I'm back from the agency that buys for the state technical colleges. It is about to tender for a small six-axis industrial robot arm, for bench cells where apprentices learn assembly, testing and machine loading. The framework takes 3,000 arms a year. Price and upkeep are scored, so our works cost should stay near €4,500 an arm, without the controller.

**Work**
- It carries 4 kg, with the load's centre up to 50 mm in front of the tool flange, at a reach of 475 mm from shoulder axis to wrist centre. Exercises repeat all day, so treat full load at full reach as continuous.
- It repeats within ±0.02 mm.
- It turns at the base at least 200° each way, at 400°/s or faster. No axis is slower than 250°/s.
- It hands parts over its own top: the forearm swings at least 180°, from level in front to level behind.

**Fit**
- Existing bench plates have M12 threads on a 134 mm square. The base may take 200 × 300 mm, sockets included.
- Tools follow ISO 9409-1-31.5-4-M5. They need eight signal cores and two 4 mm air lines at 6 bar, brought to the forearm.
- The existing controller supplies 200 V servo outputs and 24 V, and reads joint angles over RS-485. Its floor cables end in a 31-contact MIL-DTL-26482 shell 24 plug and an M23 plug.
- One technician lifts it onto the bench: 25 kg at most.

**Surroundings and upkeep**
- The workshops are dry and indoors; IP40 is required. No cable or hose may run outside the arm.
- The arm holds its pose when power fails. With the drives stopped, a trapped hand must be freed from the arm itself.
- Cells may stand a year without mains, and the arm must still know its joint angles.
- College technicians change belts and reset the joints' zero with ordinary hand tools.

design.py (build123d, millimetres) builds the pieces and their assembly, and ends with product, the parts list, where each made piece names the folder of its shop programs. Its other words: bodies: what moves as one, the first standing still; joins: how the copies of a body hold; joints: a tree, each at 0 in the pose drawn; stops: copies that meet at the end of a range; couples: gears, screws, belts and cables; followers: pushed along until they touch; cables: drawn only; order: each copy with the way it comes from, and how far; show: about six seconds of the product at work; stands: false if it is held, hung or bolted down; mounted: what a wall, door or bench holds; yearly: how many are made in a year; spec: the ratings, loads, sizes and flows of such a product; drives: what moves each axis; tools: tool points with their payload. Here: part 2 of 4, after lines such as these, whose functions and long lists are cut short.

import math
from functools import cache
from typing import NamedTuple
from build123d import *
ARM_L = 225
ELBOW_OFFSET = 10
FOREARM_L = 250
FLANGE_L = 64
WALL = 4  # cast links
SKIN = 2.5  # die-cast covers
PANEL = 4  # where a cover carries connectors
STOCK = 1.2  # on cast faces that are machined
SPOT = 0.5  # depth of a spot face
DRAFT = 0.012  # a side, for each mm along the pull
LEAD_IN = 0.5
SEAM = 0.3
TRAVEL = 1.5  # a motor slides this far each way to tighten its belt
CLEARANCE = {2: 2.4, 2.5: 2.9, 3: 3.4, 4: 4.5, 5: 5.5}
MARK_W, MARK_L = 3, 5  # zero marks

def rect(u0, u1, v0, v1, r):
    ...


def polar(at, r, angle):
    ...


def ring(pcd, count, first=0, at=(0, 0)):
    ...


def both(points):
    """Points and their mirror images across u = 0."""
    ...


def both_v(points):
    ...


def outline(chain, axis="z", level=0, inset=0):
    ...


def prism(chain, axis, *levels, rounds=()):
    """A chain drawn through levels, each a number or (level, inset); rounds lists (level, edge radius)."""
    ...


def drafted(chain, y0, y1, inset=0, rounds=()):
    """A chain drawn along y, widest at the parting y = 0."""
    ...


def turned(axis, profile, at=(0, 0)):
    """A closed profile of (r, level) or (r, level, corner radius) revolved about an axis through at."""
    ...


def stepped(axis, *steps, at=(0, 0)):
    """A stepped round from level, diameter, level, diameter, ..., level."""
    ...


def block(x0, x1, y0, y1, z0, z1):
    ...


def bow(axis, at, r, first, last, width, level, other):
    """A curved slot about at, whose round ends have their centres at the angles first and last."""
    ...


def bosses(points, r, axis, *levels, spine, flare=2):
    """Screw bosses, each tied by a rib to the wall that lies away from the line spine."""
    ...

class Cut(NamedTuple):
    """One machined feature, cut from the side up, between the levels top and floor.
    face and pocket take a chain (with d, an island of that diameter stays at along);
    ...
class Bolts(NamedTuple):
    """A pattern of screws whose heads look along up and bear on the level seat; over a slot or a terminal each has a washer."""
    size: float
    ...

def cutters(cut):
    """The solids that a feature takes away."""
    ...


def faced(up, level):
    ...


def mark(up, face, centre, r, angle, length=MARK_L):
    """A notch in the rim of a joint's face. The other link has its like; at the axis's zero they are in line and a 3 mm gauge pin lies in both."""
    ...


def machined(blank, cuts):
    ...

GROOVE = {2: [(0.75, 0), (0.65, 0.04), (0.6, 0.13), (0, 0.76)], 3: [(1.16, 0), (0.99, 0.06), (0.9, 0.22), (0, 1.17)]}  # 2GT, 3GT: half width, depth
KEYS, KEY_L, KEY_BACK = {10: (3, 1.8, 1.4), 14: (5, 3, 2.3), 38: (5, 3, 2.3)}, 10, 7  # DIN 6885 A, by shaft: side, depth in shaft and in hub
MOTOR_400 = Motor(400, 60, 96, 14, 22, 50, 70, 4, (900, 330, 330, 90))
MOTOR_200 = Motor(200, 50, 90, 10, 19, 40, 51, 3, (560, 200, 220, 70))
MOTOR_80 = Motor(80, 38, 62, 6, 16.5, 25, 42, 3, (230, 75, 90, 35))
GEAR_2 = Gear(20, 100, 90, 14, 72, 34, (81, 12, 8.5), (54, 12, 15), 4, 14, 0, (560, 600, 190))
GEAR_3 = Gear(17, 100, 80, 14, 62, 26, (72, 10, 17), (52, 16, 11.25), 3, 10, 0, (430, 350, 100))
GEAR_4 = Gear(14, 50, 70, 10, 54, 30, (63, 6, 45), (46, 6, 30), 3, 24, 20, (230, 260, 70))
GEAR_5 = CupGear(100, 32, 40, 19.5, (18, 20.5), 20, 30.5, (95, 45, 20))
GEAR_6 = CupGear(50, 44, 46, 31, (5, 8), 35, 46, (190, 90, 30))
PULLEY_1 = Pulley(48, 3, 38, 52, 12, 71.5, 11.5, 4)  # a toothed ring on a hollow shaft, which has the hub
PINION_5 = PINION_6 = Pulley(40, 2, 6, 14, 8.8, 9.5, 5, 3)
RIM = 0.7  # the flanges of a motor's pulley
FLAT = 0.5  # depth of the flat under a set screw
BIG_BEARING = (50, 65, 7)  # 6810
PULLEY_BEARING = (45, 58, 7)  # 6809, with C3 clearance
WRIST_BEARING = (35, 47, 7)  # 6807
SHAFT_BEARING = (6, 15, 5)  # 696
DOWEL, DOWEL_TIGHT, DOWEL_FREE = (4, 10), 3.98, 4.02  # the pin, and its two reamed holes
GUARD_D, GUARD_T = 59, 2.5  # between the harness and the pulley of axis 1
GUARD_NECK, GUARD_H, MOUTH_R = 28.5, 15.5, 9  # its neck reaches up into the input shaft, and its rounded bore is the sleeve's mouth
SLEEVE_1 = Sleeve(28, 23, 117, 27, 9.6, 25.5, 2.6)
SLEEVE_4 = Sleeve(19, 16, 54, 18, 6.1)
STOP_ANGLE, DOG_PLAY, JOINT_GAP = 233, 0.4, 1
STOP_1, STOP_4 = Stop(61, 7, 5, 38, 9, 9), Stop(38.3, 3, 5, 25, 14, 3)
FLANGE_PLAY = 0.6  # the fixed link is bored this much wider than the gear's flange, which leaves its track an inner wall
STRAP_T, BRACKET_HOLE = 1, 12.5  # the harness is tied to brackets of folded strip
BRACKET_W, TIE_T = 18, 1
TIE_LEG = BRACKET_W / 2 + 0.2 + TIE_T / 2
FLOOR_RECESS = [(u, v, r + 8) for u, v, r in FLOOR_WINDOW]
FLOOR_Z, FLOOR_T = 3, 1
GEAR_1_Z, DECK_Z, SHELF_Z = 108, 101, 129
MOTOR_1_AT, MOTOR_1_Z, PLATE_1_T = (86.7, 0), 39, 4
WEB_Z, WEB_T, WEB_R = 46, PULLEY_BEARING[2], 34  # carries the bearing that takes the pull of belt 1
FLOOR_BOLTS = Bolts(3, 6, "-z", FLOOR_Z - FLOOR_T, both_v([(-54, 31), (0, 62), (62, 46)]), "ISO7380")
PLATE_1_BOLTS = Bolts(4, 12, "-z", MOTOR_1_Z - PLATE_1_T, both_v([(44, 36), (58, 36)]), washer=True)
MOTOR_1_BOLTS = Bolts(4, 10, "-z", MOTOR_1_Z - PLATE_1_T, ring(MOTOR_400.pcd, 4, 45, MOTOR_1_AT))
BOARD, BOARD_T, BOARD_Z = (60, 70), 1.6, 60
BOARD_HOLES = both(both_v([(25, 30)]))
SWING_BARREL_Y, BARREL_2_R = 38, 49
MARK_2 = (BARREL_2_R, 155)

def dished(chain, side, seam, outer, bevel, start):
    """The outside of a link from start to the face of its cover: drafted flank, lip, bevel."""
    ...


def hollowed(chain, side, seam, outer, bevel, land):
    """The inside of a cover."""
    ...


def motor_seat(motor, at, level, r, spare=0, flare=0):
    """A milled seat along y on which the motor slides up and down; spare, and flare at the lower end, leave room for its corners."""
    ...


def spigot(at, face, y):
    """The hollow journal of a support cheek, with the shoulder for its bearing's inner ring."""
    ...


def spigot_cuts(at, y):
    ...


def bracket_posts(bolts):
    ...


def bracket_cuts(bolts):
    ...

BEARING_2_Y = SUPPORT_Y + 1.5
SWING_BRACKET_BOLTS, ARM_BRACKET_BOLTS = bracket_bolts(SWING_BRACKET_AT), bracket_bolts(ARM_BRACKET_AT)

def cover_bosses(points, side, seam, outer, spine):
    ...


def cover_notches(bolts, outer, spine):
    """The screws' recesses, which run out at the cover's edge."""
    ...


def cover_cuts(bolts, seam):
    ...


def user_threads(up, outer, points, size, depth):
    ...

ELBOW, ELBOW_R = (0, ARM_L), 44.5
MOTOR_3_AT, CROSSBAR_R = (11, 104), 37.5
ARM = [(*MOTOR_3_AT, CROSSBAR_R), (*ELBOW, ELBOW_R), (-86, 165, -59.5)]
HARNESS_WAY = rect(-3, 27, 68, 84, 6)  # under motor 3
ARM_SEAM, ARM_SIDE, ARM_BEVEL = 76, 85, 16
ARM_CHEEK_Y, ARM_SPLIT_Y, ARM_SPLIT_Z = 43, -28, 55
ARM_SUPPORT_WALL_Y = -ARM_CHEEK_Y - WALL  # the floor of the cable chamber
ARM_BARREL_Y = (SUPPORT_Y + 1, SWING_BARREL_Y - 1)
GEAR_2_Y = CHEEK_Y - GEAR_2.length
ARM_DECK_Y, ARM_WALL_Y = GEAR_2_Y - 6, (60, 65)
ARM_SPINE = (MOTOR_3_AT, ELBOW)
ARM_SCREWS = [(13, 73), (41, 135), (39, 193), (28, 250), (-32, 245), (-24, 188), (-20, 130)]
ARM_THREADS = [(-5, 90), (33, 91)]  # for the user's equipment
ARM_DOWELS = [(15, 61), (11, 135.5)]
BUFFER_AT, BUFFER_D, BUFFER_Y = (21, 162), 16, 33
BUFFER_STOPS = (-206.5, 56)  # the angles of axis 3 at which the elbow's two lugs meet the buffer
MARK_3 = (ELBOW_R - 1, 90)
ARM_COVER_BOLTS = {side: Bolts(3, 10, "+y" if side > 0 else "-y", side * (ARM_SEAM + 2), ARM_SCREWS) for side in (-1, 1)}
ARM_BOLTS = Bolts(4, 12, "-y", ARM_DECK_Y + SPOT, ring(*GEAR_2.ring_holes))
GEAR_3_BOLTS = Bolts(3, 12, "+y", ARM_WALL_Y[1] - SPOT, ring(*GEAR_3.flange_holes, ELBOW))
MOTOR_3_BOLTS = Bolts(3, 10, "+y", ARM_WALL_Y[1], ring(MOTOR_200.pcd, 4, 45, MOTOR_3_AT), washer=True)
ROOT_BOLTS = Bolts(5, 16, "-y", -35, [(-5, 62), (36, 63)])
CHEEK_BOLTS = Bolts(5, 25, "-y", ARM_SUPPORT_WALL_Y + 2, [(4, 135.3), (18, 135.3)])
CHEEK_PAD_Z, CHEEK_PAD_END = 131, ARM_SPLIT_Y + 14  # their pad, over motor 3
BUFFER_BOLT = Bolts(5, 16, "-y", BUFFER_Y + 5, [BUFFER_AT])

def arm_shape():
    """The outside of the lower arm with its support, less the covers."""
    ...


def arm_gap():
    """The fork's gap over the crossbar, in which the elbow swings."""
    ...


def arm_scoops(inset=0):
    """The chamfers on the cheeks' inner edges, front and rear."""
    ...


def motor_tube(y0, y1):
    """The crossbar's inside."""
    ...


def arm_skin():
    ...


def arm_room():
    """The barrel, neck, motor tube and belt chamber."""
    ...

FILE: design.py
ARM_CUTS = [
    faced("+y", ARM_SEAM),
    ARM_COVER_BOLTS[1].tapped(ARM_SEAM),
    GEAR_3_BOLTS.sunk(ARM_WALL_Y[1] + 1, 6),
    GEAR_3_BOLTS.through(ARM_WALL_Y[0] - STOCK),
    MOTOR_3_BOLTS.slots(ARM_WALL_Y[0] - STOCK, (0, 1)),
    Cut("bore", "+y", ARM_BARREL_Y[1] + 3, ARM_BARREL_Y[1], [(0, 0)], 2 * BARREL_2_R + 2),
    Cut("seat", "+y", GEAR_2_Y + 4, GEAR_2_Y, [(0, 0)], GEAR_2.ring_d),
    ARM_BOLTS.clear(GEAR_2_Y),
    mark("+y", ARM_BARREL_Y[1], (0, 0), *MARK_2),
    faced("-y", ARM_BARREL_Y[0]),
    Cut("seat", "-y", ARM_BARREL_Y[0], BEARING_2_Y + BIG_BEARING[2] + 0.5, [(0, 0)], BIG_BEARING[1]),
    Cut("pocket", "-y", ARM_SPLIT_Y - 3, ARM_SPLIT_Y, rect(-45, 65, ARM_SPLIT_Z, 160, 9)),
    ARM_BOLTS.sunk(ARM_DECK_Y - 1, 7.5),
    ROOT_BOLTS.tapped(ARM_SPLIT_Y),
    CHEEK_BOLTS.tapped(ARM_SPLIT_Y),
    Cut("ream", "-y", ARM_SPLIT_Y, ARM_SPLIT_Y + 6, ARM_DOWELS, DOWEL_TIGHT),
    Cut("seat", "-y", ARM_CHEEK_Y, ARM_WALL_Y[0], [ELBOW], GEAR_3.flange_d),
    motor_seat(MOTOR_200, MOTOR_3_AT, ARM_WALL_Y[0], 13.5),
    BUFFER_BOLT.tapped(ARM_CHEEK_Y),
    mark("-y", ARM_CHEEK_Y, ELBOW, *MARK_3),
]


def make_lower_arm():
    return machined(arm_skin() - arm_gap() - arm_room(), ARM_CUTS)


BEARING_3_Y = -ARM_CHEEK_Y + 1.5
JOURNAL_3_END, LIP_R = BEARING_3_Y + BIG_BEARING[2], 3  # both edges of the journal's bore are rounded for the harness
HARNESS_BORE = [(0, ARM_SUPPORT_WALL_Y - 1), (25, ARM_SUPPORT_WALL_Y - 1), (25, ARM_SUPPORT_WALL_Y), (20.5, ARM_SUPPORT_WALL_Y, LIP_R),
    (20.5, JOURNAL_3_END + LEAD_IN, LIP_R), (23.6, JOURNAL_3_END + LEAD_IN), (23.6, JOURNAL_3_END + 5), (0, JOURNAL_3_END + 5)]


@cache
def arm_support_skin():
    with BuildPart() as support:
        add(arm_shape())
        add(block(-100, 100, ARM_SPLIT_Y + STOCK, -100, ARM_SPLIT_Z + SEAM, 300), mode=Mode.INTERSECT)
    return support.part


@cache
def arm_support_gap():
    return arm_gap() - spigot(ELBOW, -ARM_CHEEK_Y, BEARING_3_Y)


@cache
def arm_support_room():
    """The cable chamber."""
    with BuildPart() as room:
        add(drafted(ARM, -ARM_SEAM - 4, ARM_SUPPORT_WALL_Y, WALL - 0.5))
        add(arm_scoops(-WALL), mode=Mode.SUBTRACT)
        add(motor_tube(ARM_SUPPORT_WALL_Y - 1, ARM_SPLIT_Y + 4))
        add(prism(HARNESS_WAY, "y", (ARM_SPLIT_Y - 7, 3.5), (ARM_SPLIT_Y + 4, -1)))
        add(block(-9, 31, ARM_SUPPORT_WALL_Y, 0, CHEEK_PAD_Z, 145), mode=Mode.SUBTRACT)
        add(bosses(ARM_SCREWS, 4, "y", -ARM_SEAM + 12, -ARM_SEAM - 5, spine=ARM_SPINE, flare=-2), mode=Mode.SUBTRACT)
        add(bracket_posts(ARM_BRACKET_BOLTS), mode=Mode.SUBTRACT)
        add(turned("y", HARNESS_BORE, ELBOW))
    return room.part


ARM_SUPPORT_CUTS = [
    faced("+y", ARM_SPLIT_Y),
    *spigot_cuts(ELBOW, BEARING_3_Y),
    ROOT_BOLTS.clear(ARM_SPLIT_Y),
    CHEEK_BOLTS.clear(ARM_SPLIT_Y),
    Cut("ream", "+y", ARM_SPLIT_Y, ARM_SPLIT_Y - 6, ARM_DOWELS, DOWEL_FREE),
    faced("-y", -ARM_SEAM),
    ARM_COVER_BOLTS[-1].tapped(-ARM_SEAM),
    ROOT_BOLTS.sunk(-42, 10),
    CHEEK_BOLTS.sunk(ARM_SUPPORT_WALL_Y - 1, 10),
    *bracket_cuts(ARM_BRACKET_BOLTS),
]


def make_arm_support():
    return machined(arm_support_skin() - arm_support_gap() - arm_support_room(), ARM_SUPPORT_CUTS)


@cache
def arm_cover_skin(side):
    return dished(ARM, side, ARM_SEAM, ARM_SIDE, ARM_BEVEL, ARM_SEAM - STOCK)


@cache
def arm_cover_room(side):
    with BuildPart() as room:
        add(hollowed(ARM, side, ARM_SEAM, ARM_SIDE, ARM_BEVEL, 4.5))
        add(cover_bosses(ARM_SCREWS, side, ARM_SEAM, ARM_SIDE, ARM_SPINE), mode=Mode.SUBTRACT)
        add([turned("y", [(0, side * (ARM_SEAM + 0.5)), (3.8, side * (ARM_SEAM + 0.5)), (4.1, side * ARM_SIDE), (0, side * ARM_SIDE)], at)
            for at in ARM_THREADS], mode=Mode.SUBTRACT)
    return room.part


def arm_cover_notches(side):
    return cover_notches(ARM_COVER_BOLTS[side], ARM_SIDE, ARM_SPINE)


ARM_COVER_CUTS = {side: [*cover_cuts(bolts, ARM_SEAM), *user_threads(bolts.up, ARM_SIDE, ARM_THREADS, 4, 5)] for side, bolts in ARM_COVER_BOLTS.items()}


@cache
def make_arm_cover():
    return machined(arm_cover_skin(1) - arm_cover_room(1) - arm_cover_notches(1), ARM_COVER_CUTS[1])


def make_arm_support_cover():
    with BuildPart() as cover:
        mirror(make_arm_cover(), Plane.XZ)
    return cover.part


# ---------------------------------------------------------------- Elbow housing
AXIS_4, NECK_R = (0, ELBOW_OFFSET), 41.5
MOTOR_4_AT, MOTOR_4_X, PLATE_4_T = (0, -34.4), -22, 3
HOUSING_SPINE = ((0, -36), AXIS_4)
HOUSING = [(*AXIS_4, NECK_R - 0.8), (*HOUSING_SPINE[0], 29)]
HOUSING_X, HOUSING_Y, HOUSING_END = (-73, 37), ARM_CHEEK_Y - 1, 49
GEAR_3_Y = ARM_WALL_Y[0] - GEAR_3.length
GEAR_4_X, HOUSING_DECK_X = -47, -41
TRACK_RING_X = -63  # the thick ring that holds the stop's track ends here
BOSS_AT, BOSS_R = (0, -38), 7.5  # takes a calibration pin, against which the fork's lug is turned; a screw closes its thread
MARK_4 = (NECK_R, 90)
TIE_4_Y, TIE_PLATE_X, TIE_PLATE_T = -23, 33, 1.5  # holds the harness on axis 3, before it turns into axis 4

HOUSING_BOLTS = Bolts(3, 10, "-y", GEAR_3_Y - 5, ring(*GEAR_3.ring_holes))
GEAR_4_BOLTS = Bolts(3, 12, "+x", HOUSING_DECK_X, ring(*GEAR_4.ring_holes, AXIS_4))
PLATE_4_BOLTS = Bolts(3, 10, "+x", MOTOR_4_X, both([(21.5, -13)]), washer=True)
MOTOR_4_BOLTS = Bolts(3, 8, "-x", MOTOR_4_X - PLATE_4_T, ring(MOTOR_80.pcd, 4, 45, MOTOR_4_AT))
CAP_BOLTS = Bolts(3, 8, "+x", HOUSING_X[1] + 3, both([(19, 38), (29.5, -17)]))
BOSS_BOLT = Bolts(4, 8, "-x", HOUSING_X[0] + 6, [BOSS_AT])
TIE_PLATE_BOLTS = Bolts(3, 6, "+x", TIE_PLATE_X + TIE_PLATE_T, both([(8, 40)]))
STOP_LUGS = [(BUFFER_STOPS[0], 1, (-58, 24, 5), 15), (BUFFER_STOPS[1], -1, (-56, -15, 6), 26)]


def stop_lug(angle, way, root, start):
    """A lug on the housing's side, from the level start, whose flat face meets the buffer square at that angle of axis 3."""
    r, towards, corner = math.dist(BUFFER_AT, ELBOW), math.degrees(math.atan2(BUFFER_AT[1] - ARM_L, BUFFER_AT[0])) - angle, 3
    face = [(*polar(polar((0, 0), along, towards), BUFFER_D / 2 + corner, towards + 90 * way), corner) for along in (r - 15, r + 3)[::way]]
    return prism([*face, root], "y", (start, -0.2), (HOUSING_Y + STOCK, 0.1))


@cache
def housing_skin():
    front, rear, side = HOUSING_X[0] - STOCK, HOUSING_X[1] + STOCK, HOUSING_Y + STOCK
    with BuildPart() as housing:
        add(prism(HOUSING, "x", (-46, 27), (-44.5, 0), rear, rounds=[(-44.5, 5)]))
        add(stepped("x", front, 2 * NECK_R, rear, at=AXIS_4))
        add(turned("y", [(0, -side), (ELBOW_R - 1, -side), (ELBOW_R - 0.4, 0), (ELBOW_R - 1, side), (0, side)]))
        add(block(rear, 60, -50, 50, -70, 70), mode=Mode.SUBTRACT)
        add(prism([(*BOSS_AT, BOSS_R), (0, -25, BOSS_R + 2)], "x", front, (-40, -1), rounds=[(front, 3)]))
        add([stop_lug(*lug) for lug in STOP_LUGS])
    return housing.part


@cache
def housing_room():
    """The inside."""
    with BuildPart() as room:
        add(prism(HOUSING, "x", (HOUSING_DECK_X, 3.5), (HOUSING_X[1] + 4, 3.5)))
        add(block(-60, 60, -HOUSING_BOLTS.seat, HOUSING_BOLTS.seat, -70, 70), mode=Mode.INTERSECT)
        add(stepped("y", 0, GEAR_3.ring_holes[0] + 8, HOUSING_BOLTS.seat))
        add(bosses(PLATE_4_BOLTS.at, 3.6, "x", HOUSING_DECK_X - 1, MOTOR_4_X - PLATE_4_T - 1, spine=((0, -14), (0, -12))), mode=Mode.SUBTRACT)
        add([stepped("x", HOUSING_DECK_X - 1, 7, MOTOR_4_X - PLATE_4_T + STOCK, at=at) for at in PLATE_4_BOLTS.at], mode=Mode.SUBTRACT)
        add(bosses(CAP_BOLTS.at, 3.4, "x", HOUSING_X[1] - 10, HOUSING_X[1] + 5, spine=HOUSING_SPINE), mode=Mode.SUBTRACT)
        add(bosses(TIE_PLATE_BOLTS.at, 3.4, "x", TIE_PLATE_X - 9, TIE_PLATE_X - 1, spine=HOUSING_SPINE), mode=Mode.SUBTRACT)
        add([stepped("x", TIE_PLATE_X - 2, 6.4, TIE_PLATE_X + STOCK, at=at) for at in TIE_PLATE_BOLTS.at], mode=Mode.SUBTRACT)
        add(stepped("x", HOUSING_X[0] - 4, GEAR_4.flange_d - 2, TRACK_RING_X, GEAR_4.flange_d + 4, GEAR_4_X - 5, GEAR_4.ring_d - 3, GEAR_4_X - STOCK, 38,
            HOUSING_DECK_X + 1, at=AXIS_4))
        add(stepped("x", BOSS_BOLT.seat + 14, 9, HOUSING_DECK_X + 1, at=BOSS_AT))
        add(stepped("y", -HOUSING_Y - 4, BIG_BEARING[1] - 5, 0, 36, GEAR_3_Y + STOCK, GEAR_3.ring_d - 3, HOUSING_Y + 4) - block(-60, 60, -28, 28, -60, 60))
    return room.part


HOUSING_CUTS = [
    faced("+y", HOUSING_Y),
    Cut("seat", "+y", HOUSING_Y, GEAR_3_Y, [(0, 0)], GEAR_3.ring_d),
    HOUSING_BOLTS.clear(GEAR_3_Y),
    mark("+y", HOUSING_Y, (0, 0), *MARK_3),
    faced("-y", -HOUSING_Y),
    Cut("seat", "-y", -HOUSING_Y, BEARING_3_Y + BIG_BEARING[2] + 0.5, [(0, 0)], BIG_BEARING[1]),
    faced("-x", HOUSING_X[0]),
    Cut("seat", "-x", HOUSING_X[0], TRACK_RING_X + 1, [AXIS_4], GEAR_4.flange_d + FLANGE_PLAY),
    Cut("seat", "-x", GEAR_4_X - 5, GEAR_4_X, [AXIS_4], GEAR_4.ring_d),
    GEAR_4_BOLTS.clear(GEAR_4_X),
    STOP_4.track("-x", HOUSING_X[0], AXIS_4, 270, True),
    mark("-x", HOUSING_X[0], AXIS_4, *MARK_4),
    BOSS_BOLT.sunk(HOUSING_X[0], 8),
    BOSS_BOLT.tapped(BOSS_BOLT.seat),
    faced("+x", HOUSING_X[1]),
    CAP_BOLTS.tapped(HOUSING_X[1]),
    Cut("spot", "+x", MOTOR_4_X, MOTOR_4_X - PLATE_4_T, PLATE_4_BOLTS.at, 8),
    PLATE_4_BOLTS.tapped(MOTOR_4_X - PLATE_4_T),
    Cut("spot", "+x", TIE_PLATE_X + 3, TIE_PLATE_X, TIE_PLATE_BOLTS.at, 7),
    TIE_PLATE_BOLTS.tapped(TIE_PLATE_X),
]


def make_housing():
    return machined(housing_skin() - housing_room(), HOUSING_CUTS)


@cache
def housing_cover_skin():
    return prism(HOUSING, "x", HOUSING_X[1] - STOCK, (HOUSING_END, 0.6), rounds=[(HOUSING_END, 9)])


@cache
def housing_cover_notches():
    return bosses(CAP_BOLTS.at, 3.5, "x", (CAP_BOLTS.seat, 0), (HOUSING_END + 1, -0.4), spine=HOUSING_SPINE)


@cache
def housing_cover_room():
    with BuildPart() as room:
        add(prism(HOUSING, "x", (HOUSING_X[1] - STOCK - 1, SKIN), (HOUSING_END - SKIN, SKIN + 0.6), rounds=[(HOUSING_END - SKIN, 9 - SKIN)]))
        add(bosses(CAP_BOLTS.at, 5.8, "x", (HOUSING_X[1] - 4, 0.5), HOUSING_END, spine=HOUSING_SPINE), mode=Mode.SUBTRACT)
    return room.part


HOUSING_COVER_CUTS = [faced("-x", HOUSING_X[1]), CAP_BOLTS.clear(HOUSING_X[1])]


def make_housing_cover():
    return machined(housing_cover_skin() - housing_cover_room() - housing_cover_notches(), HOUSING_COVER_CUTS)


# ---------------------------------------------------------------- Forearm
WRIST, FORK_R = (-FOREARM_L, 0), 38.5
FORK = [(*WRIST, FORK_R), (-133, 0, FORK_R)]
FORK_SEAM, FORK_SIDE, FORK_BEVEL = 45, 53, 9
FORK_CHEEK_Y, FORK_WALL_Y, MOTOR_Y = 31, 36, 32
FORK_END, EXTENSION_END, FORK_PILOT = -89, HOUSING_X[0] - JOINT_GAP, 52
THROAT = [(-FOREARM_L + 57.5, 0, -11.5), (-FOREARM_L + 88, 75, 5), (-310, 75, 5), (-310, -75, 5), (-FOREARM_L + 88, -75, 5)]
MOTOR_5_AT, MOTOR_6_AT = (-170, 0), (-127, 0)
FORK_SPINE = (WRIST, FORK[1][:2])
FORK_SCREWS = both_v([(-272, 23), (-216, 31), (-159, 31), (-111, 23)])
FORK_THREADS = both_v([(-200, 7.5)])  # for the user's equipment
HUB_Z = 42
HUB = [(-158, 0, 12), (-140, -9, 12), (-104, -10, 12), (-104, 10, 12), (-140, 9, 12)]
HUB_WINDOW = rect(-149, -113, -14, 14, 6)  # the plugs of motors 5 and 6 lie under it
TIE_5_X, PLUG_TIE_X = -108.5, -154  # ties through the roof hold the harness beyond axis 4, and the plugs
GEAR_5_SEAT_Y = FORK_WALL_Y + 1
MARK_5_R = 37

FORK_COVER_BOLTS = {side: Bolts(3, 8, "+y" if side > 0 else "-y", side * (FORK_SEAM + 2.5), FORK_SCREWS) for side in (-1, 1)}
FORK_BOLTS = Bolts(4, 12, "+x", -83.5, ring(62, 6, 15))
EXTENSION_BOLTS = Bolts(3, 16, "+x", GEAR_4_X - GEAR_4.length + GEAR_4.flange_t, ring(*GEAR_4.flange_holes))
GEAR_5_BOLTS = Bolts(3, 8, "+y", GEAR_5_SEAT_Y + 2.5, ring(47, 6, 15, WRIST))
MOTOR_5_BOLTS = Bolts(3, 8, "+y", FORK_WALL_Y, ring(MOTOR_80.pcd, 4, 45, MOTOR_5_AT), washer=True)
MOTOR_6_BOLTS = Bolts(3, 8, "-y", -FORK_WALL_Y, ring(MOTOR_80.pcd, 4, 45, MOTOR_6_AT), washer=True)
HUB_BOLTS = Bolts(3, 8, "+z", HUB_Z + 3, [(-162, 0), (-101, -14), (-101, 14)])
RING_PLUG = Bolts(3, 4, "-y", -NECK_R + 1.2, [(-84, 0)], "ISO7380")  # a plug screw


@cache
def fork_skin():
    with BuildPart() as fork:
        add(drafted(FORK, -FORK_SEAM - STOCK, FORK_SEAM + STOCK))
        add(turned("x", [(0, FORK_END + STOCK), (NECK_R, FORK_END + STOCK), (NECK_R, -104, 60), (FORK_R - 3, -150), (0, -150)]))
        add(prism(HUB, "z", (30, -1), (HUB_Z + STOCK, -0.3)))
        add(prism(rect(-101, FORK_END + STOCK - 0.5, -NECK_R - 2, -NECK_R + 4, 1.5), "y", (-3, 0.2), 0, (3, 0.2)))  # calibration lug
    return fork.part


@cache
def fork_throat():
    """The gap between the cheeks, in which the wrist body tilts."""
    return prism(THROAT, "y", -FORK_CHEEK_Y, FORK_CHEEK_Y, rounds=[(-FORK_CHEEK_Y, 3), (FORK_CHEEK_Y, 3)])


def motor_window(at):
    return rect(at[0] - 21, at[0] + 21, -20.5, 20.5, 9)


@cache
def fork_room():
    """The motor room and the two belt chambers."""
    inner = MOTOR_Y - STOCK
    with BuildPart() as room:
        add(drafted(FORK, -inner, inner, 3.2))
        add(turned("x", [(0, FORK_END - 10), (NECK_R - 4.5, FORK_END - 10, 3), (NECK_R - 5.5, -112), (FORK_R - 8, -135), (0, -135)]) & block(-150, 0, -inner,
            inner, -50, 50))
        add(prism(THROAT, "y", (-40, -3.5), (40, -3.5)), mode=Mode.SUBTRACT)
        add(block(FORK_END - 10, 0, -50, 50, -50, 50), mode=Mode.SUBTRACT)
        add([drafted(FORK, *sorted((side * FORK_WALL_Y, side * (FORK_SEAM + 4))), 3) for side in (-1, 1)])
        add([boss for side in (-1, 1) for boss in bosses(FORK_SCREWS, 3.5, "y", side * 34, side * 50, spine=FORK_SPINE)], mode=Mode.SUBTRACT)
        add([stepped("z", 32, 8, 45, at=at) for at in HUB_BOLTS.at], mode=Mode.SUBTRACT)
        add(stepped("y", -FORK_WALL_Y - 2, WRIST_BEARING[1] + 7, -FORK_CHEEK_Y, at=WRIST), mode=Mode.SUBTRACT)
        add(stepped("y", FORK_CHEEK_Y, 53, GEAR_5_SEAT_Y + STOCK, at=WRIST), mode=Mode.SUBTRACT)
        add(stepped("y", -FORK_WALL_Y - 3, WRIST_BEARING[1] - 3, 0, GEAR_5.case_d - 3, FORK_WALL_Y + 3, at=WRIST))
        for at, side in ((MOTOR_5_AT, 1), (MOTOR_6_AT, -1)):
            add(stepped("y", side * 28, 2 * (PINION_6.r + 3), side * (FORK_WALL_Y + 1), at=at))
            add(prism(motor_window(at), "y", -side * 28, -side * (FORK_SEAM + 3)))
        add(stepped("x", -118, FORK_PILOT - 3, FORK_END + 4))
        add(prism(HUB_WINDOW, "z", 25, HUB_Z + 4))
    return room.part


FORK_CUTS = [
    faced("+y", FORK_SEAM),
    Cut("bore", "+y", GEAR_5_SEAT_Y + 3, GEAR_5_SEAT_Y, [WRIST], 54),
    Cut("seat", "+y", GEAR_5_SEAT_Y, FORK_CHEEK_Y - 0.5, [WRIST], GEAR_5.case_d),
    FORK_COVER_BOLTS[1].tapped(FORK_SEAM),
    Cut("tap", "+y", GEAR_5_SEAT_Y, FORK_CHEEK_Y - 1.5, GEAR_5_BOLTS.at, GEAR_5_BOLTS.size),
    MOTOR_5_BOLTS.slots(MOTOR_Y - STOCK, (1, 0)),
    Cut("pocket", "+y", -MOTOR_Y + 3, -MOTOR_Y, motor_window(MOTOR_6_AT)),
    faced("-y", -FORK_SEAM),
    Cut("seat", "-y", -FORK_WALL_Y - 2, -FORK_CHEEK_Y + 0.5, [WRIST], WRIST_BEARING[1]),
    FORK_COVER_BOLTS[-1].tapped(-FORK_SEAM),
    MOTOR_6_BOLTS.slots(-MOTOR_Y + STOCK, (1, 0)),
    Cut("pocket", "-y", MOTOR_Y - 3, MOTOR_Y, motor_window(MOTOR_5_AT)),
    faced("+x", FORK_END),
    Cut("seat", "+x", FORK_END, FORK_END - 4, [(0, 0)], FORK_PILOT),
    FORK_BOLTS.tapped(FORK_END),
    faced("+z", HUB_Z),
    HUB_BOLTS.tapped(HUB_Z),
    Cut("drill", "+z", HUB_Z, HUB_Z - 10, both_v([(TIE_5_X, TIE_LEG), (PLUG_TIE_X, TIE_LEG)]), 4.5),
    Cut("notch", "+z", FORK_R + 1, MARK_5_R - MARK_W / 2, [(WRIST[0], FORK_CHEEK_Y + way * 2) for way in (1, -1)], MARK_W),  # zero mark of axis 5
]


def make_fork():
    return machined(fork_skin() - fork_throat() - fork_room(), FORK_CUTS)


@cache
def fork_cover_skin():
    lip = FORK_SEAM + 2
    return prism(FORK, "y", *[(y, DRAFT * y) for y in (FORK_SEAM - STOCK, lip)], (FORK_SIDE, FORK_BEVEL), rounds=[(lip, 2), (FORK_SIDE, 6)])


@cache
def fork_cover_room():
    with BuildPart() as room:
        add(hollowed(FORK, 1, FORK_SEAM, FORK_SIDE, FORK_BEVEL, 3.5))
        add(cover_bosses(FORK_SCREWS, 1, FORK_SEAM, FORK_SIDE, FORK_SPINE), mode=Mode.SUBTRACT)
        add(prism([(*at, 3.1) for at in FORK_THREADS], "y", (FORK_SEAM + 1, 0.2), FORK_SIDE), mode=Mode.SUBTRACT)
    return room.part


FORK_COVER_RECESSES = FORK_COVER_BOLTS[1].sunk(FORK_SIDE + 1, 8)
FORK_COVER_CUTS = [*cover_cuts(FORK_COVER_BOLTS[1], FORK_SEAM), FORK_COVER_RECESSES, *user_threads("+y", FORK_SIDE, FORK_THREADS, 3, 4)]


def make_fork_cover():
    return machined(fork_cover_skin() - fork_cover_room(), FORK_COVER_CUTS)


HUB_TOP, HUB_TAIL, HUB_SLOPE = 63, 41, 30
HUB_FACE = Plane((-131, 0, 55.5), (0, 1, 0), (-math.sin(math.radians(HUB_SLOPE)), 0, math.cos(math.radians(HUB_SLOPE))))  # carries the connectors
HUB_USER_AT, HUB_AIR_AT = (0, -3), both([(11, 8)])


def hub_profile(inset=0, panel=0):
    """A low tab and the sloping connector face; the tail is turned about axis 4, so that it clears the lower arm at every roll."""
    foot, crown = (HUB_FACE.from_local_coords((0, v, -panel)) for v in (14, -24))
    corners = [(-175, 30), (-85, 30), (-85, crown.Z), (crown.X, crown.Z), (foot.X, foot.Z), (-175, 47.5 - inset)]
    tail = turned("x", [(0, -180), (HUB_TOP + 6 - 1.2 * inset, -180), (HUB_TOP + 6 - 1.2 * inset, -129), (HUB_TAIL - 1.2 * inset, -85), (0, -85)])
    return Solid.extrude(Face(Wire.make_polygon([(x, -30, z) for x, z in corners])), (0, 60, 0)) & tail


@cache
def hub_skin():
    with BuildPart() as hub:
        add(prism(HUB, "z", HUB_Z - STOCK, (HUB_TOP + 2, 2.5)))
        add(hub_profile(), mode=Mode.INTERSECT)
    return hub.part


@cache
def hub_room():
    with BuildPart() as room:
        add(prism(HUB, "z", (HUB_Z - STOCK - 1, SKIN), (HUB_TOP + 2, SKIN + 2.5)))
        add(hub_profile(SKIN, PANEL), mode=Mode.INTERSECT)
        add(bosses(HUB_BOLTS.at, 5.5, "z", (HUB_Z - 4, 0.8), HUB_TOP, spine=((-140, 0), (-115, 0))), mode=Mode.SUBTRACT)
    return room.part


HUB_CUTS = [faced("-z", HUB_Z), HUB_BOLTS.clear(HUB_Z), HUB_BOLTS.sunk(HUB_TOP, 7)]

HUB_HOLES = [([HUB_USER_AT], 12), (HUB_AIR_AT, 5)]


def make_hub():
    blank = machined(hub_skin() - hub_room(), HUB_CUTS)
    with BuildPart() as hub:
        add(blank)
        for centres, d in HUB_HOLES:
            with Locations(HUB_FACE), Locations(*centres):
                Hole(d / 2, PANEL + 1)
    return hub.part


# ---------------------------------------------------------------- Wrist body
TILT_R, TILT_Y, NOSE_X = 37, FORK_CHEEK_Y - 1, -47
NOSE = [(0, -4.5, 29.5), (0, 4.5, 29.5)]
GEAR_5_Y, GEAR_6_X = GEAR_5_SEAT_Y - GEAR_5.flange_z[0], NOSE_X - GEAR_6.flange_z[1]
TRUNNION_D, TRUNNION_Y, TRUNNION_PILOT = 46, -22, 31
TILT_DECK_Y = GEAR_5_Y - 4

TILT_BOLTS = Bolts(3, 8, "-y", TILT_DECK_Y + SPOT, ring(24, 6))
TRUNNION_BOLTS = Bolts(2.5, 10, "-y", TRUNNION_Y - 5, ring(41, 4, 45))
GEAR_6_BOLTS = Bolts(3, 10, "-x", GEAR_6_X + GEAR_6.flange_z[0], [polar((0, 0), 29, top + step) for top in (90, 270) for step in range(-50, 51, 20)])
COLLAR_BOLTS = Bolts(2, 8, "-x", GEAR_6_BOLTS.seat, both([(27.2, 0)]))
MARK_6 = ((0, 0), 25.5, 20)  # at zero the gauge pin passes through the tool flange's notch and gear 6's collar into a reamed hole
GAUGE_HOLE = [polar(*MARK_6)]


@cache
def tilt_skin():
    side = TILT_Y + STOCK
    with BuildPart() as tilt:
        add(turned("y", [(0, -side), (TILT_R - 0.5, -side), (TILT_R, 0), (TILT_R - 0.5, side), (0, side)]))
        add(prism(NOSE, "x", NOSE_X - STOCK, 0))
    return tilt.part


@cache
def tilt_room():
    """The bevel gears' room and the three recesses."""
    with BuildPart() as room:
        add(stepped("y", -12, 2 * (TILT_R - WALL), TILT_DECK_Y))
        add(block(-60, -20, -40, 40, -40, 40), mode=Mode.SUBTRACT)
        add(stepped("y", -TILT_Y - 4, TRUNNION_D - 3, TRUNNION_Y - STOCK, TRUNNION_PILOT, 0, 14, GEAR_5_Y + STOCK, GEAR_5.output_d - 3, GEAR_5_Y + 3,
            GEAR_5.case_d + 3, TILT_Y + 4))
        add(stepped("x", NOSE_X - 4, GEAR_6.case_d - 3, -24.5, 26, -10))
    return room.part


TILT_CUTS = [
    faced("+y", TILT_Y),
    Cut("seat", "+y", GEAR_5_Y + 3, GEAR_5_Y, [(0, 0)], GEAR_5.output_d),
    TILT_BOLTS.clear(GEAR_5_Y),
    mark("+y", TILT_Y, (0, 0), MARK_5_R, 90),
    faced("-y", -TILT_Y),
    Cut("seat", "-y", -TILT_Y, TRUNNION_Y, [(0, 0)], TRUNNION_D),
    TRUNNION_BOLTS.tapped(TRUNNION_Y),
    TILT_BOLTS.sunk(TILT_DECK_Y - 1, 6),
    faced("-x", NOSE_X),
    Cut("seat", "-x", NOSE_X, GEAR_6_X + GEAR_6.length + 0.5, [(0, 0)], GEAR_6.case_d),
    GEAR_6_BOLTS.tapped(NOSE_X),
    COLLAR_BOLTS.tapped(NOSE_X),
    Cut("ream", "-x", NOSE_X, NOSE_X + MARK_L, GAUGE_HOLE, MARK_W),
]


def make_wrist_body():
    return machined(tilt_skin() - tilt_room(), TILT_CUTS)


# ---------------------------------------------------------------- Turned pieces
FIT = 0.02  # play of a pilot, and interference of a large bearing on its journal
EXTENSION = [(SLEEVE_4.seat / 2, EXTENSION_END - 3.5), (SLEEVE_4.seat / 2 + 0.5, EXTENSION_END - 3), (GEAR_4.flange_d / 2, EXTENSION_END - 3),
    (GEAR_4.flange_d / 2, EXTENSION_END - 0.5), (GEAR_4.flange_d / 2 + 0.5, EXTENSION_END),
             (NECK_R, EXTENSION_END), (NECK_R, FORK_END), ((FORK_PILOT - FIT) / 2, FORK_END), ((FORK_PILOT - FIT) / 2, FORK_END - 2.5),
             (FORK_PILOT / 2 - 0.5, FORK_END - 3), (22, FORK_END - 3), (22, EXTENSION_END - 9), (SLEEVE_4.seat / 2, EXTENSION_END - 9)]
EXTENSION_CUTS = [FORK_BOLTS.sunk(EXTENSION_END - 3, 7.5), FORK_BOLTS.through(FORK_END), EXTENSION_BOLTS.tapped(EXTENSION_END - 3), RING_PLUG.sunk(-NECK_R, 7),
    RING_PLUG.tapped(RING_PLUG.seat), STOP_4.track("+x", EXTENSION_END, (0, 0), 270, False), mark("+x", EXTENSION_END, (0, 0), *MARK_4)]


def make_extension():
    return machined(turned("x", EXTENSION), EXTENSION_CUTS)


# A dog is of soft aluminium (yields at 100 MPa, flows at 135) and gives before the castings (200 MPa); it is changed after a crash.
# Dog 4 holds the motor's 0.5 kN. From 1.1 kN its cells close, over 6 mm, and take 10 J; the tracks' ends bear 2.6 kN. Full speed and load bring 8 J.
def make_dog(stop):
    """It is hard anodised and slides in grease, under no load but its own weight."""
    with BuildPart() as dog:
        add(bow("z", (0, 0), stop.r, -stop.half, stop.half, stop.dog_width, 0, stop.dog_height))
        add([place * hole for place in stop.cell_places for hole in cutters(stop.cell)], mode=Mode.SUBTRACT)
    return dog.part


TRUNNION_END = -FORK_CHEEK_Y - WRIST_BEARING[2]
MITRE_BACK, SHIM = 19, (6, 9, 1)
TRUNNION_NOSE = -MITRE_BACK - SHIM[2]
N7 = 0.012  # interference of a small bearing's outer ring
JOURNAL_R, BORE_R = (WRIST_BEARING[0] + FIT) / 2, (SHAFT_BEARING[1] - N7) / 2
TRUNNION = [(BORE_R + 0.4, TRUNNION_NOSE), (11, TRUNNION_NOSE), (11, TRUNNION_Y), (TRUNNION_D / 2 - 0.5, TRUNNION_Y),
    ((TRUNNION_D - FIT) / 2, TRUNNION_Y - 0.5), ((TRUNNION_D - FIT) / 2, TRUNNION_BOLTS.seat),
            (18.1, TRUNNION_BOLTS.seat), (18.1, -FORK_CHEEK_Y), (JOURNAL_R, -FORK_CHEEK_Y), (JOURNAL_R, TRUNNION_END + 0.5), (JOURNAL_R - 0.5, TRUNNION_END),
            (BORE_R + 0.4, TRUNNION_END), (BORE_R, TRUNNION_END + 0.4),
            (BORE_R, TRUNNION_END + SHAFT_BEARING[2]), (6, TRUNNION_END + SHAFT_BEARING[2]), (6, TRUNNION_NOSE - SHAFT_BEARING[2]),
            (BORE_R, TRUNNION_NOSE - SHAFT_BEARING[2]), (BORE_R, TRUNNION_NOSE - 0.4)]
TRUNNION_CUTS = [TRUNNION_BOLTS.clear(TRUNNION_Y)]


def make_trunnion():
    return machined(turned("y", TRUNNION), TRUNNION_CUTS)


SHAFT_D, SHAFT_L, SHAFT_CHAMFER, SHAFT_END = 6.005, 41.5, 0.3, -8  # ground to k5 for its two bearings
SHAFT_FLATS = [(0, MITRE_BACK + SHAFT_END - 1), (SHAFT_L - 9.5, SHAFT_L)]


def key_in(d, middle):
    """The parallel key of a shaft along z; it lies towards +x."""
    side, deep, _ = KEYS[d]
    return prism([(0, middle + way * (KEY_L - side) / 2, side / 2) for way in (-1, 1)], "x", d / 2 - deep, d / 2 - deep + side)


def hub_seat(d, start, end, hand=1):
    """What a shaft along z loses to its hub: a flat towards y, and towards +x the key's seat or a second flat."""
    second = key_in(d, end - math.copysign(KEY_BACK, end - start)) if d in KEYS else block(d / 2 - FLAT, d, -d, d, start, end)
    return [block(-d, d, hand * (d / 2 - FLAT), hand * d, start, end), second]


def make_bevel_shaft():
    with BuildPart() as shaft:
        Cylinder(SHAFT_D / 2, SHAFT_L, align=(Align.CENTER, Align.CENTER, Align.MIN))
        chamfer(shaft.edges().filter_by(GeomType.CIRCLE), SHAFT_CHAMFER)
        add([flat for span in SHAFT_FLATS for flat in hub_seat(SHAFT_D, *span)], mode=Mode.SUBTRACT)
    return shaft.part


# ISO 9409-1-31.5-4-M5
FLANGE_PCD, FLANGE_PILOT, FLANGE_RECESS, FLANGE_RIM = 31.5, 40, 20, 50
FLANGE = [(5, -FLANGE_L + 6), (FLANGE_RECESS / 2, -FLANGE_L + 6), (FLANGE_RECESS / 2, -FLANGE_L + 0.5), (FLANGE_RECESS / 2 + 0.5, -FLANGE_L),
    (FLANGE_PILOT / 2 - 0.8, -FLANGE_L), (FLANGE_PILOT / 2, -FLANGE_L + 0.8),
          (FLANGE_PILOT / 2, -FLANGE_L + 6), (FLANGE_RIM / 2 - 1, -FLANGE_L + 6), (FLANGE_RIM / 2, -FLANGE_L + 7), (FLANGE_RIM / 2, GEAR_6_X + 4),
          (GEAR_6.output_d / 2 + 0.5, GEAR_6_X + 4), (GEAR_6.output_d / 2, GEAR_6_X + 3.5), (GEAR_6.output_d / 2, GEAR_6_X), (5, GEAR_6_X)]
FLANGE_BOLTS = Bolts(3, 10, "-x", -FLANGE_L + 3.5, [polar((0, 0), FLANGE_PCD / 2, side + step) for side in (0, 180) for step in (-15, 15)])
FLANGE_PIN, FLANGE_DOWEL = ring(FLANGE_PCD, 2, 90)  # the tool's one pin hole; opposite, the smaller dowel that clocks the flange on its gear
FLANGE_DOWEL_OUT = 4.5  # it is pressed into the flange, stands out this far behind it, and slides into the gear
FLANGE_CUTS = [Cut("tap", "-x", -FLANGE_L, GEAR_6_X + 1.6, ring(FLANGE_PCD, 4, 45), 5), Cut("ream", "-x", -FLANGE_L, GEAR_6_X + 1, [FLANGE_PIN], 5),
    Cut("ream", "-x", -FLANGE_L, GEAR_6_X + 1, [FLANGE_DOWEL], DOWEL_TIGHT), FLANGE_BOLTS.sunk(-FLANGE_L, 6), FLANGE_BOLTS.through(GEAR_6_X),
    mark("+x", GEAR_6_X + 4, *MARK_6, length=7.5)]


def make_tool_flange():
    return machined(turned("x", FLANGE), FLANGE_CUTS)


BEAD, BEAD_L = 0.35, 3  # snaps out behind the seat and keeps a sleeve in when the acetal has crept


def sleeve_profile(sleeve):
    inner = sleeve.bore / 2

    def nose(d, catch):
        seat, top = (d + 3 * FIT) / 2, catch + BEAD_L
        return [(inner, top - 0.3), (inner + 0.3, top), (seat - 0.3, top), (seat + BEAD, catch + 0.8), (seat + BEAD, catch), (seat, catch), (seat, 0),
            (sleeve.d / 2, 0)]
    far = nose(sleeve.tail, sleeve.tail_l) if sleeve.tail else [(inner, -0.6), (inner + 0.6, 0), (sleeve.d / 2, 0)]
    return nose(sleeve.seat, sleeve.seat_l) + [(r, -sleeve.length - level) for r, level in far[::-1]]


def make_sleeve(sleeve):
    """Keeps the harness off a gear's fast hollow shaft."""
    with BuildPart() as tube:
        add(turned("z", sleeve_profile(sleeve)))
    return tube.part


GROOVE_R, GROOVE_W, GROOVE_TOP = SLEEVE_1.tail / 2 + BEAD + 0.1, 3.15, GUARD_H - SLEEVE_1.tail_l + 0.1  # takes the sleeve's bead
GUARD = [(SLEEVE_1.bore / 2, 0, MOUTH_R), (GUARD_D / 2 - 1.5, 0), (GUARD_D / 2, 1.5), (GUARD_D / 2, GUARD_T), (GUARD_NECK / 2 + 2, GUARD_T),
    (GUARD_NECK / 2, GUARD_T + 2), (GUARD_NECK / 2, GUARD_H - 0.3), (GUARD_NECK / 2 - 0.3, GUARD_H), (SLEEVE_1.tail / 2 + 0.3, GUARD_H),
    (SLEEVE_1.tail / 2, GUARD_H - 0.3), (SLEEVE_1.tail / 2, GROOVE_TOP), (GROOVE_R, GROOVE_TOP), (GROOVE_R, GROOVE_TOP - GROOVE_W),
    (SLEEVE_1.bore / 2, GROOVE_TOP - GROOVE_W)]


def make_guard():
    """Snaps onto the end of sleeve 1, leads the harness into it, and keeps the loops from the pulley and its belt."""
    with BuildPart() as disc:
        add(turned("z", GUARD))
    return disc.part


def grooves(pulley):
    """Start, middle and end of each arc round a GT pulley: lip, groove, lip and land."""
    def at(tooth, across, deep):
        return polar((0, 0), pulley.r - deep, 360 * tooth / pulley.teeth + math.degrees(across / pulley.r))
    lip, found = GROOVE[pulley.pitch], []
    for k in range(pulley.teeth):
        points = [at(k, -across, deep) for across, deep in lip] + [at(k, *p) for p in lip[2::-1]] + [at(k + 0.5, 0, 0), at(k + 1, -lip[0][0], 0)]
        found += [points[first:first + 3] for first in (0, 2, 4, 6)]
    return found


def toothed(pulley):
    rim = Wire([Edge.make_three_point_arc(*[(*p, pulley.start) for p in arc]) for arc in grooves(pulley)])
    return Solid.extrude(Face(rim), (0, 0, pulley.width))


def hub_holes(pulley):
    """The set screws' threads, and the keyway."""
    found = [stepped(way, pulley.bore / 2 - 1, pulley.screw, pulley.hub_d / 2 + 1, at=(0, pulley.screw_z)) for way in pulley.screw_ways]
    if pulley.bore in KEYS:
        side, _, deep = KEYS[pulley.bore]
        found.append(block(0, pulley.bore / 2 + deep, -side / 2, side / 2, 0, pulley.start + pulley.width + RIM + pulley.hub_l))
    return found


TUBE_BORE, TUBE_FLARE, TUBE_D, NECK_1_D = 30, 1.5, 35, 38  # the input shaft of axis 1 passes over the cable sleeve and the guard's neck
PULLEY_1_Z = GEAR_1_Z - 2
K5 = 0.01  # interference of the 6809 on its journal, which grows more than the ring when warm
COLLAR_D, COLLAR_L, COLLAR_END = 48, 3, PULLEY_1_Z - WEB_Z - WEB_T  # its bearing's inner ring is pressed against this collar
JOURNAL_1_D, JOURNAL_1_END = PULLEY_BEARING[0] + K5, COLLAR_END + PULLEY_BEARING[2] + LEAD_IN
RING_SEAT_D, INPUT_L = TUBE_D + 2 * FIT, PULLEY_1.start + PULLEY_1.width  # the toothed ring is pressed on after the bearing
INPUT_SHAFT = [((PULLEY_1.bore + FIT) / 2 + 0.3, 0), (PULLEY_1.hub_d / 2, 0), (PULLEY_1.hub_d / 2, PULLEY_1.hub_l + 3), (TUBE_D / 2, PULLEY_1.hub_l + 3),
    (TUBE_D / 2, COLLAR_END - COLLAR_L), (COLLAR_D / 2, COLLAR_END - COLLAR_L), (COLLAR_D / 2, COLLAR_END), (JOURNAL_1_D / 2, COLLAR_END),
    (JOURNAL_1_D / 2, JOURNAL_1_END - LEAD_IN), (JOURNAL_1_D / 2 - LEAD_IN, JOURNAL_1_END), (NECK_1_D / 2, JOURNAL_1_END), (NECK_1_D / 2, PULLEY_1.start),
    (RING_SEAT_D / 2, PULLEY_1.start), (RING_SEAT_D / 2, INPUT_L - LEAD_IN), (RING_SEAT_D / 2 - LEAD_IN, INPUT_L), (TUBE_BORE / 2 + TUBE_FLARE, INPUT_L),
    (TUBE_BORE / 2, INPUT_L - TUBE_FLARE), (TUBE_BORE / 2, PULLEY_1.hub_l), ((PULLEY_1.bore + FIT) / 2, PULLEY_1.hub_l), ((PULLEY_1.bore + FIT) / 2, 0.3)]
INPUT_KEYWAY = Cut("notch", "-z", -1, PULLEY_1.hub_l, [(PULLEY_1.bore / 2 + out, 0) for out in (KEYS[PULLEY_1.bore][2], -3)], KEYS[PULLEY_1.bore][0])


def make_input_shaft():
    """Its keyway is blind and so milled, with a round end."""
    with BuildPart() as shaft:
        add(turned("z", INPUT_SHAFT))
        add([*cutters(INPUT_KEYWAY), hub_holes(PULLEY_1)[0]], mode=Mode.SUBTRACT)
    return shaft.part


def pulley_profile(pulley, r):
    """The turned faces, with the radius r at the teeth."""
    end = pulley.start + pulley.width
    if pulley is PULLEY_1:
        return [(TUBE_D / 2 + LEAD_IN, pulley.start), (r, pulley.start), (r, end), (TUBE_D / 2, end), (TUBE_D / 2, pulley.start + LEAD_IN)]
    bore, hub = (pulley.bore + FIT) / 2, pulley.hub_d / 2
    return [(bore + 0.3, 0), (hub, 0), (hub, pulley.start), (r, pulley.start), (r, end), (bore, end), (bore, 0.3)]


@cache
def make_pulley(pulley):
    """Turned from toothed bar."""
    core = pulley.r - GROOVE[pulley.pitch][-1][1] - 0.1
    with BuildPart() as wheel:
        add(toothed(pulley))
        add(stepped("z", 0, 2 * core - 0.2, pulley.start + pulley.width), mode=Mode.SUBTRACT)
        add(turned("z", pulley_profile(pulley, core)))
        if pulley is not PULLEY_1:
            add(hub_holes(pulley), mode=Mode.SUBTRACT)
    return wheel.part


# ---------------------------------------------------------------- Sheet pieces and board, all
def slot(at, d, along):
    return [(at[0] + way * along[0], at[1] + way * along[1], d / 2) for way in (-TRAVEL, TRAVEL)]


class Plate(NamedTuple):
    chain: list
    thickness: float
    holes: list  # (centres, diameter)
    slots: list  # chains


STRAP_FOOT, STRAP_R = 9, 1
BRACKET_HALF, BRACKET_H = 6, 8.5
BUNDLE_R, BASE_BUNDLE_R, ELBOW_BUNDLE_R, FORK_BUNDLE_R, FORK_ROOF = 8.5, 5.5, 8.5, 5, 7
FLOOR_PLATE = Plate([(u, v, r - SEAM) for u, v, r in FLOOR_RECESS], FLOOR_T, [(FLOOR_BOLTS.at, CLEARANCE[3])], [])
PLATE_1 = Plate([(42, -36, 6.5), (60, -36, 6.5), (*MOTOR_1_BOLTS.at[3], 6), (*MOTOR_1_BOLTS.at[0], 6), (60, 36, 6.5), (42, 36, 6.5)], PLATE_1_T,
    [([MOTOR_1_AT], MOTOR_400.pilot + 0.3), (MOTOR_1_BOLTS.at, CLEARANCE[4])], [slot(at, CLEARANCE[4], (1, 0)) for at in PLATE_1_BOLTS.at])
PLATE_4 = Plate([(*MOTOR_4_AT, 24.8), *[(u, v + TRAVEL, 4.2) for u, v in PLATE_4_BOLTS.at[::-1]]], PLATE_4_T,
    [([MOTOR_4_AT], MOTOR_80.pilot + 0.3), (MOTOR_4_BOLTS.at, CLEARANCE[3])], [slot(at, CLEARANCE[3], (0, 1)) for at in PLATE_4_BOLTS.at])
TONGUE_HALF, KNEE_R, BEND_K = 5, 1.5, 0.38  # the tie plate's tongue, and its bend
KNEE_V, KNEE_L = KNEE_R - ELBOW_BUNDLE_R, math.pi / 2 * (KNEE_R + BEND_K * TIE_PLATE_T)  # in the flat: where the bend begins, and its length
TIE_4_V = KNEE_V - KNEE_L - (TIE_PLATE_X - KNEE_R)  # where axis 3 crosses the tongue
TIE_PLATE = Plate([*[(TIE_4_Y + side * (TONGUE_HALF - 3), TIE_4_V - TIE_LEG - 2, 3) for side in (-1, 1)], (TIE_4_Y + TONGUE_HALF + 6, 4, -6),
    *[(*at, 4) for at in TIE_PLATE_BOLTS.at[::-1]], (TIE_4_Y - TONGUE_HALF + 4, 12, 4)], TIE_PLATE_T, [(TIE_PLATE_BOLTS.at, CLEARANCE[3])],
    [slot((TIE_4_Y, TIE_4_V + side * TIE_LEG), 2, (1, 0)) for side in (-1, 1)])


def make_plate(plate):
    with BuildPart() as sheet:
        with BuildSketch():
            add(Face(outline(plate.chain)))
            for centres, d in plate.holes:
                with Locations(*centres):
                    Circle(d / 2, mode=Mode.SUBTRACT)
            for chain in plate.slots:
                add(Face(outline(chain)), mode=Mode.SUBTRACT)
        extrude(amount=plate.thickness, dir=(0, 0, 1))
    return sheet.part


def make_tie_plate():
    """Its tongue is bent forward and lies under the harness."""
    flat, edges = make_plate(TIE_PLATE), (TIE_4_Y - TONGUE_HALF, TIE_4_Y + TONGUE_HALF)
    knee = turned("x", [(KNEE_R, edges[0]), (KNEE_R + TIE_PLATE_T, edges[0]), (KNEE_R + TIE_PLATE_T, edges[1]), (KNEE_R, edges[1])], (KNEE_V, -KNEE_R))
    folded = Pos(0, KNEE_V - KNEE_R, -KNEE_R) * Rot(90, 0, 0) * Pos(0, KNEE_L - KNEE_V, 0)
    with BuildPart() as plate:
        add(flat & block(-50, 50, KNEE_V, 100, -5, 5))
        add(knee & block(-50, 50, -100, KNEE_V, -KNEE_R, 5))
        add(folded * (flat & block(-50, 50, -100, KNEE_V - KNEE_L, -5, 5)))
    return plate.part


def make_cable_bracket():
    """A strip along y, folded to a hat, with a screw hole in each foot."""
    half, high, t = BRACKET_HALF, BRACKET_H, STRAP_T
    side = [(half + t + STRAP_FOOT, 0), (half + t + STRAP_FOOT, t), (half + t, t), (half + t, high + t)]
    under = [(half, high), (half, 0)]
    with BuildPart() as strip:
        with BuildSketch(Plane.YZ) as section:
            Polygon(*side, *[(-y, z) for y, z in side[::-1]], *[(-y, z) for y, z in under[::-1]], *under, align=None)
            for corners, r in (((side[2], under[0]), STRAP_R), ((side[3], under[1]), STRAP_R + t)):
                fillet([v for v in section.vertices() if any(math.dist((abs(v.X), v.Y), corner) < 0.01 for corner in corners)], r)
        extrude(amount=BRACKET_W / 2, both=True)
        with Locations((0, -BRACKET_HOLE, t), (0, BRACKET_HOLE, t)):
            Hole(CLEARANCE[3] / 2)
    return strip.part


def make_board():
    with BuildPart() as board:
        with BuildSketch():
            Rectangle(*BOARD)
            with Locations(*BOARD_HOLES):
                Circle(1.6, mode=Mode.SUBTRACT)
        extrude(amount=BOARD_T)
    return board.part


# ---------------------------------------------------------------- Bought units, all
RUN = 0.05  # between the parts of a bought unit
PILOT_H, THREAD_L = 2, 7


def solid_of(*solids, less=()):
    with BuildPart() as piece:
        add(list(solids))
        if less:
            add(list(less), mode=Mode.SUBTRACT)
    return piece.part


def holes(points, d, z0, z1):
    return [stepped("z", z0, d, z1, at=at) for at in points]


def motor_levels(motor):
    """Where the stator ends, where the brake ends, and the rear face."""
    return -round(0.58 * motor.length), -motor.length + 13, -motor.length


def motor_frame(motor, z0, z1):
    return block(-motor.frame / 2, motor.frame / 2, -motor.frame / 2, motor.frame / 2, z0, z1) & stepped("z", z0, motor.pcd + 2 * motor.screw, z1)


def make_motor_stator(motor):
    end = motor_levels(motor)[0]
    room = stepped("z", end, motor.shaft + 2 * RUN, end + 4, 0.55 * motor.frame + 0.6, -THREAD_L - 1, motor.shaft + 2 * RUN, PILOT_H)
    return solid_of(motor_frame(motor, end, 0), stepped("z", 0, motor.pilot, PILOT_H),
        less=[room, *holes(ring(motor.pcd, 4, 45), motor.screw, -THREAD_L - 1, 0)])


def make_motor_rotor(motor):
    stator, brake, rear = motor_levels(motor)
    d, disc = motor.shaft, (stator + brake) / 2
    body = stepped("z", rear + 3, 0.3 * motor.frame, brake - 3, d, disc - 1, 0.66 * motor.frame, disc + 1, d, stator + 4 + RUN, 0.55 * motor.frame,
        -THREAD_L - 1 - RUN, d, motor.reach)
    return solid_of(body, less=hub_seat(d, PILOT_H + 1, motor.reach))


def make_motor_brake(motor):
    stator, brake, _ = motor_levels(motor)
    disc = (stator + brake) / 2
    return solid_of(motor_frame(motor, brake, stator),
        less=[stepped("z", brake, motor.shaft + 1, disc - 1.2, 0.66 * motor.frame + 1, disc + 1.2, motor.shaft + 1, stator)])


def make_motor_resolver(motor):
    """The rear cap with the resolver's stator, and the keyed sockets for the power and the resolver lead."""
    _, brake, rear = motor_levels(motor)
    sockets = [block(side, side * 9, 0.25 * motor.frame, motor.frame / 2, rear, brake) for side in (-1, 1)]
    return solid_of(stepped("z", rear, 0.68 * motor.frame, brake), *sockets, less=[stepped("z", rear + 2, 0.3 * motor.frame + 0.6, brake)])


def race(r, z):
    """The crossed rollers' path, on the way up a running face."""
    return [(r, z - 1.5), (r - 1.5, z), (r, z + 1.5)]


def gear_sizes(gear):
    """Radius of the teeth and of the crossed rollers; top of the ring gear's lid, underside of the flexspline's, height of the rollers."""
    roof = gear.length - 3.5
    return 0.34 * gear.ring_d, gear.ring_d / 2 - 1.5, max(7, round(gear.length / 4)), roof, (gear.length - gear.flange_t + roof) / 2


def gear_threads(gear, flange):
    """Centres, size and end levels of the holes in the flange or in the ring gear."""
    pcd, count, first = gear.flange_holes if flange else gear.ring_holes
    levels = (gear.length, gear.length - gear.flange_t) if flange else (0, gear_sizes(gear)[2] + (2 if gear.hollow else -0.5))
    return ring(pcd, count, -first), CLEARANCE[gear.screw] if flange and gear.hollow else gear.screw, *levels


def make_flexspline(gear):
    teeth, rollers, lid, roof, mid = gear_sizes(gear)
    low, bore = gear.length - gear.flange_t, gear.shaft / 2 + RUN
    profile = [(gear.flange_d / 2 - FIT, low), (gear.flange_d / 2 - FIT, gear.length), (bore, gear.length), (bore, roof), (teeth - 1, roof),
        (teeth - 1, lid + 1), (teeth - 0.2, lid + 1), (teeth - 0.2, roof),
               (rollers + RUN, roof), *race(rollers + RUN, mid)[::-1], (rollers + RUN, low)]
    return solid_of(turned("z", profile), less=holes(*gear_threads(gear, True)))


def make_ring_gear(gear):
    teeth, rollers, lid, roof, mid = gear_sizes(gear)
    low, bore = gear.length - gear.flange_t - SEAM, gear.shaft / 2 + RUN
    centre = [(bore, 0)] if gear.hollow else [(bore, 2), (0, 2), (0, 0)]
    profile = [(gear.ring_d / 2 - FIT, 0), (gear.ring_d / 2 - FIT, low), (rollers, low), *race(rollers, mid), (rollers, roof - SEAM), (teeth + 1, roof - SEAM),
        (teeth + 1, lid + 8), (teeth, lid + 8), (teeth, lid), (bore, lid), *centre]
    return solid_of(turned("z", profile), less=holes(*gear_threads(gear, False)))


def make_wave_generator(gear, reach):
    teeth, _, lid, roof, _ = gear_sizes(gear)
    z0, z1 = (-reach, gear.length - 0.5) if gear.hollow else (2.5, gear.length + reach)
    body = stepped("z", z0, gear.shaft, lid + RUN, gear.shaft + 4, lid + 1.5, 2 * (teeth - 1 - RUN), lid + 7.5, gear.shaft + 4, roof - RUN, gear.shaft, z1)
    return solid_of(body, less=[*hub_seat(gear.shaft, -1, z0, -1), stepped("z", z0, gear.hollow, z1)] if gear.hollow else hub_seat(gear.shaft, gear.length + 1, z1))


def make_cup_case(gear, flange, *patterns):
    r, rollers, teeth, roof = gear.case_d / 2 - FIT, gear.case_d / 2 - 4 + RUN, 0.34 * gear.case_d, gear.length - 3
    profile = [(r, 5), (r, gear.length), (4.5 + RUN, gear.length), (4.5 + RUN, roof), (teeth + 0.2, roof), (teeth + 0.2, 9.3), (rollers, 9.3),
        *race(rollers, 7.2)[::-1], (rollers, 5)]
    collar = prism(flange, "z", *gear.flange_z) - stepped("z", 0, gear.case_d - 2, gear.reach)
    return solid_of(turned("z", profile), collar, less=[hole for points, size in patterns for hole in holes(points, CLEARANCE[size], *gear.flange_z)])


def make_cup_output(gear, bolts, dowels=()):
    r, rollers, teeth = gear.output_d / 2 - FIT, gear.case_d / 2 - 4, 0.34 * gear.case_d
    step = [(r, 4.7), (rollers, 4.7)] if r > rollers else [(r, 4.7), (rollers, 5)]
    profile = [(0, 0), (r, 0), *step, *race(rollers, 7.2), (rollers, 9), (teeth, 9), (teeth, gear.length - 3.5), (teeth - 0.6, gear.length - 3.5),
        (teeth - 0.6, 9), (3 + RUN, 9), (3 + RUN, 5), (0, 5)]
    return solid_of(turned("z", profile), less=holes(bolts, 3, 0, 5.5) + holes(dowels, DOWEL_FREE, 0, DOWEL[1] / 2))


def make_cup_generator(gear):
    body = stepped("z", 5.5, 6, 9 + RUN, 9, gear.length - 8.5, 0.68 * gear.case_d - 1.2 - 2 * RUN, gear.length - 4.5, 9, gear.shoulder, 6, gear.reach)
    return solid_of(body, less=hub_seat(6, gear.shoulder + 1, gear.reach))
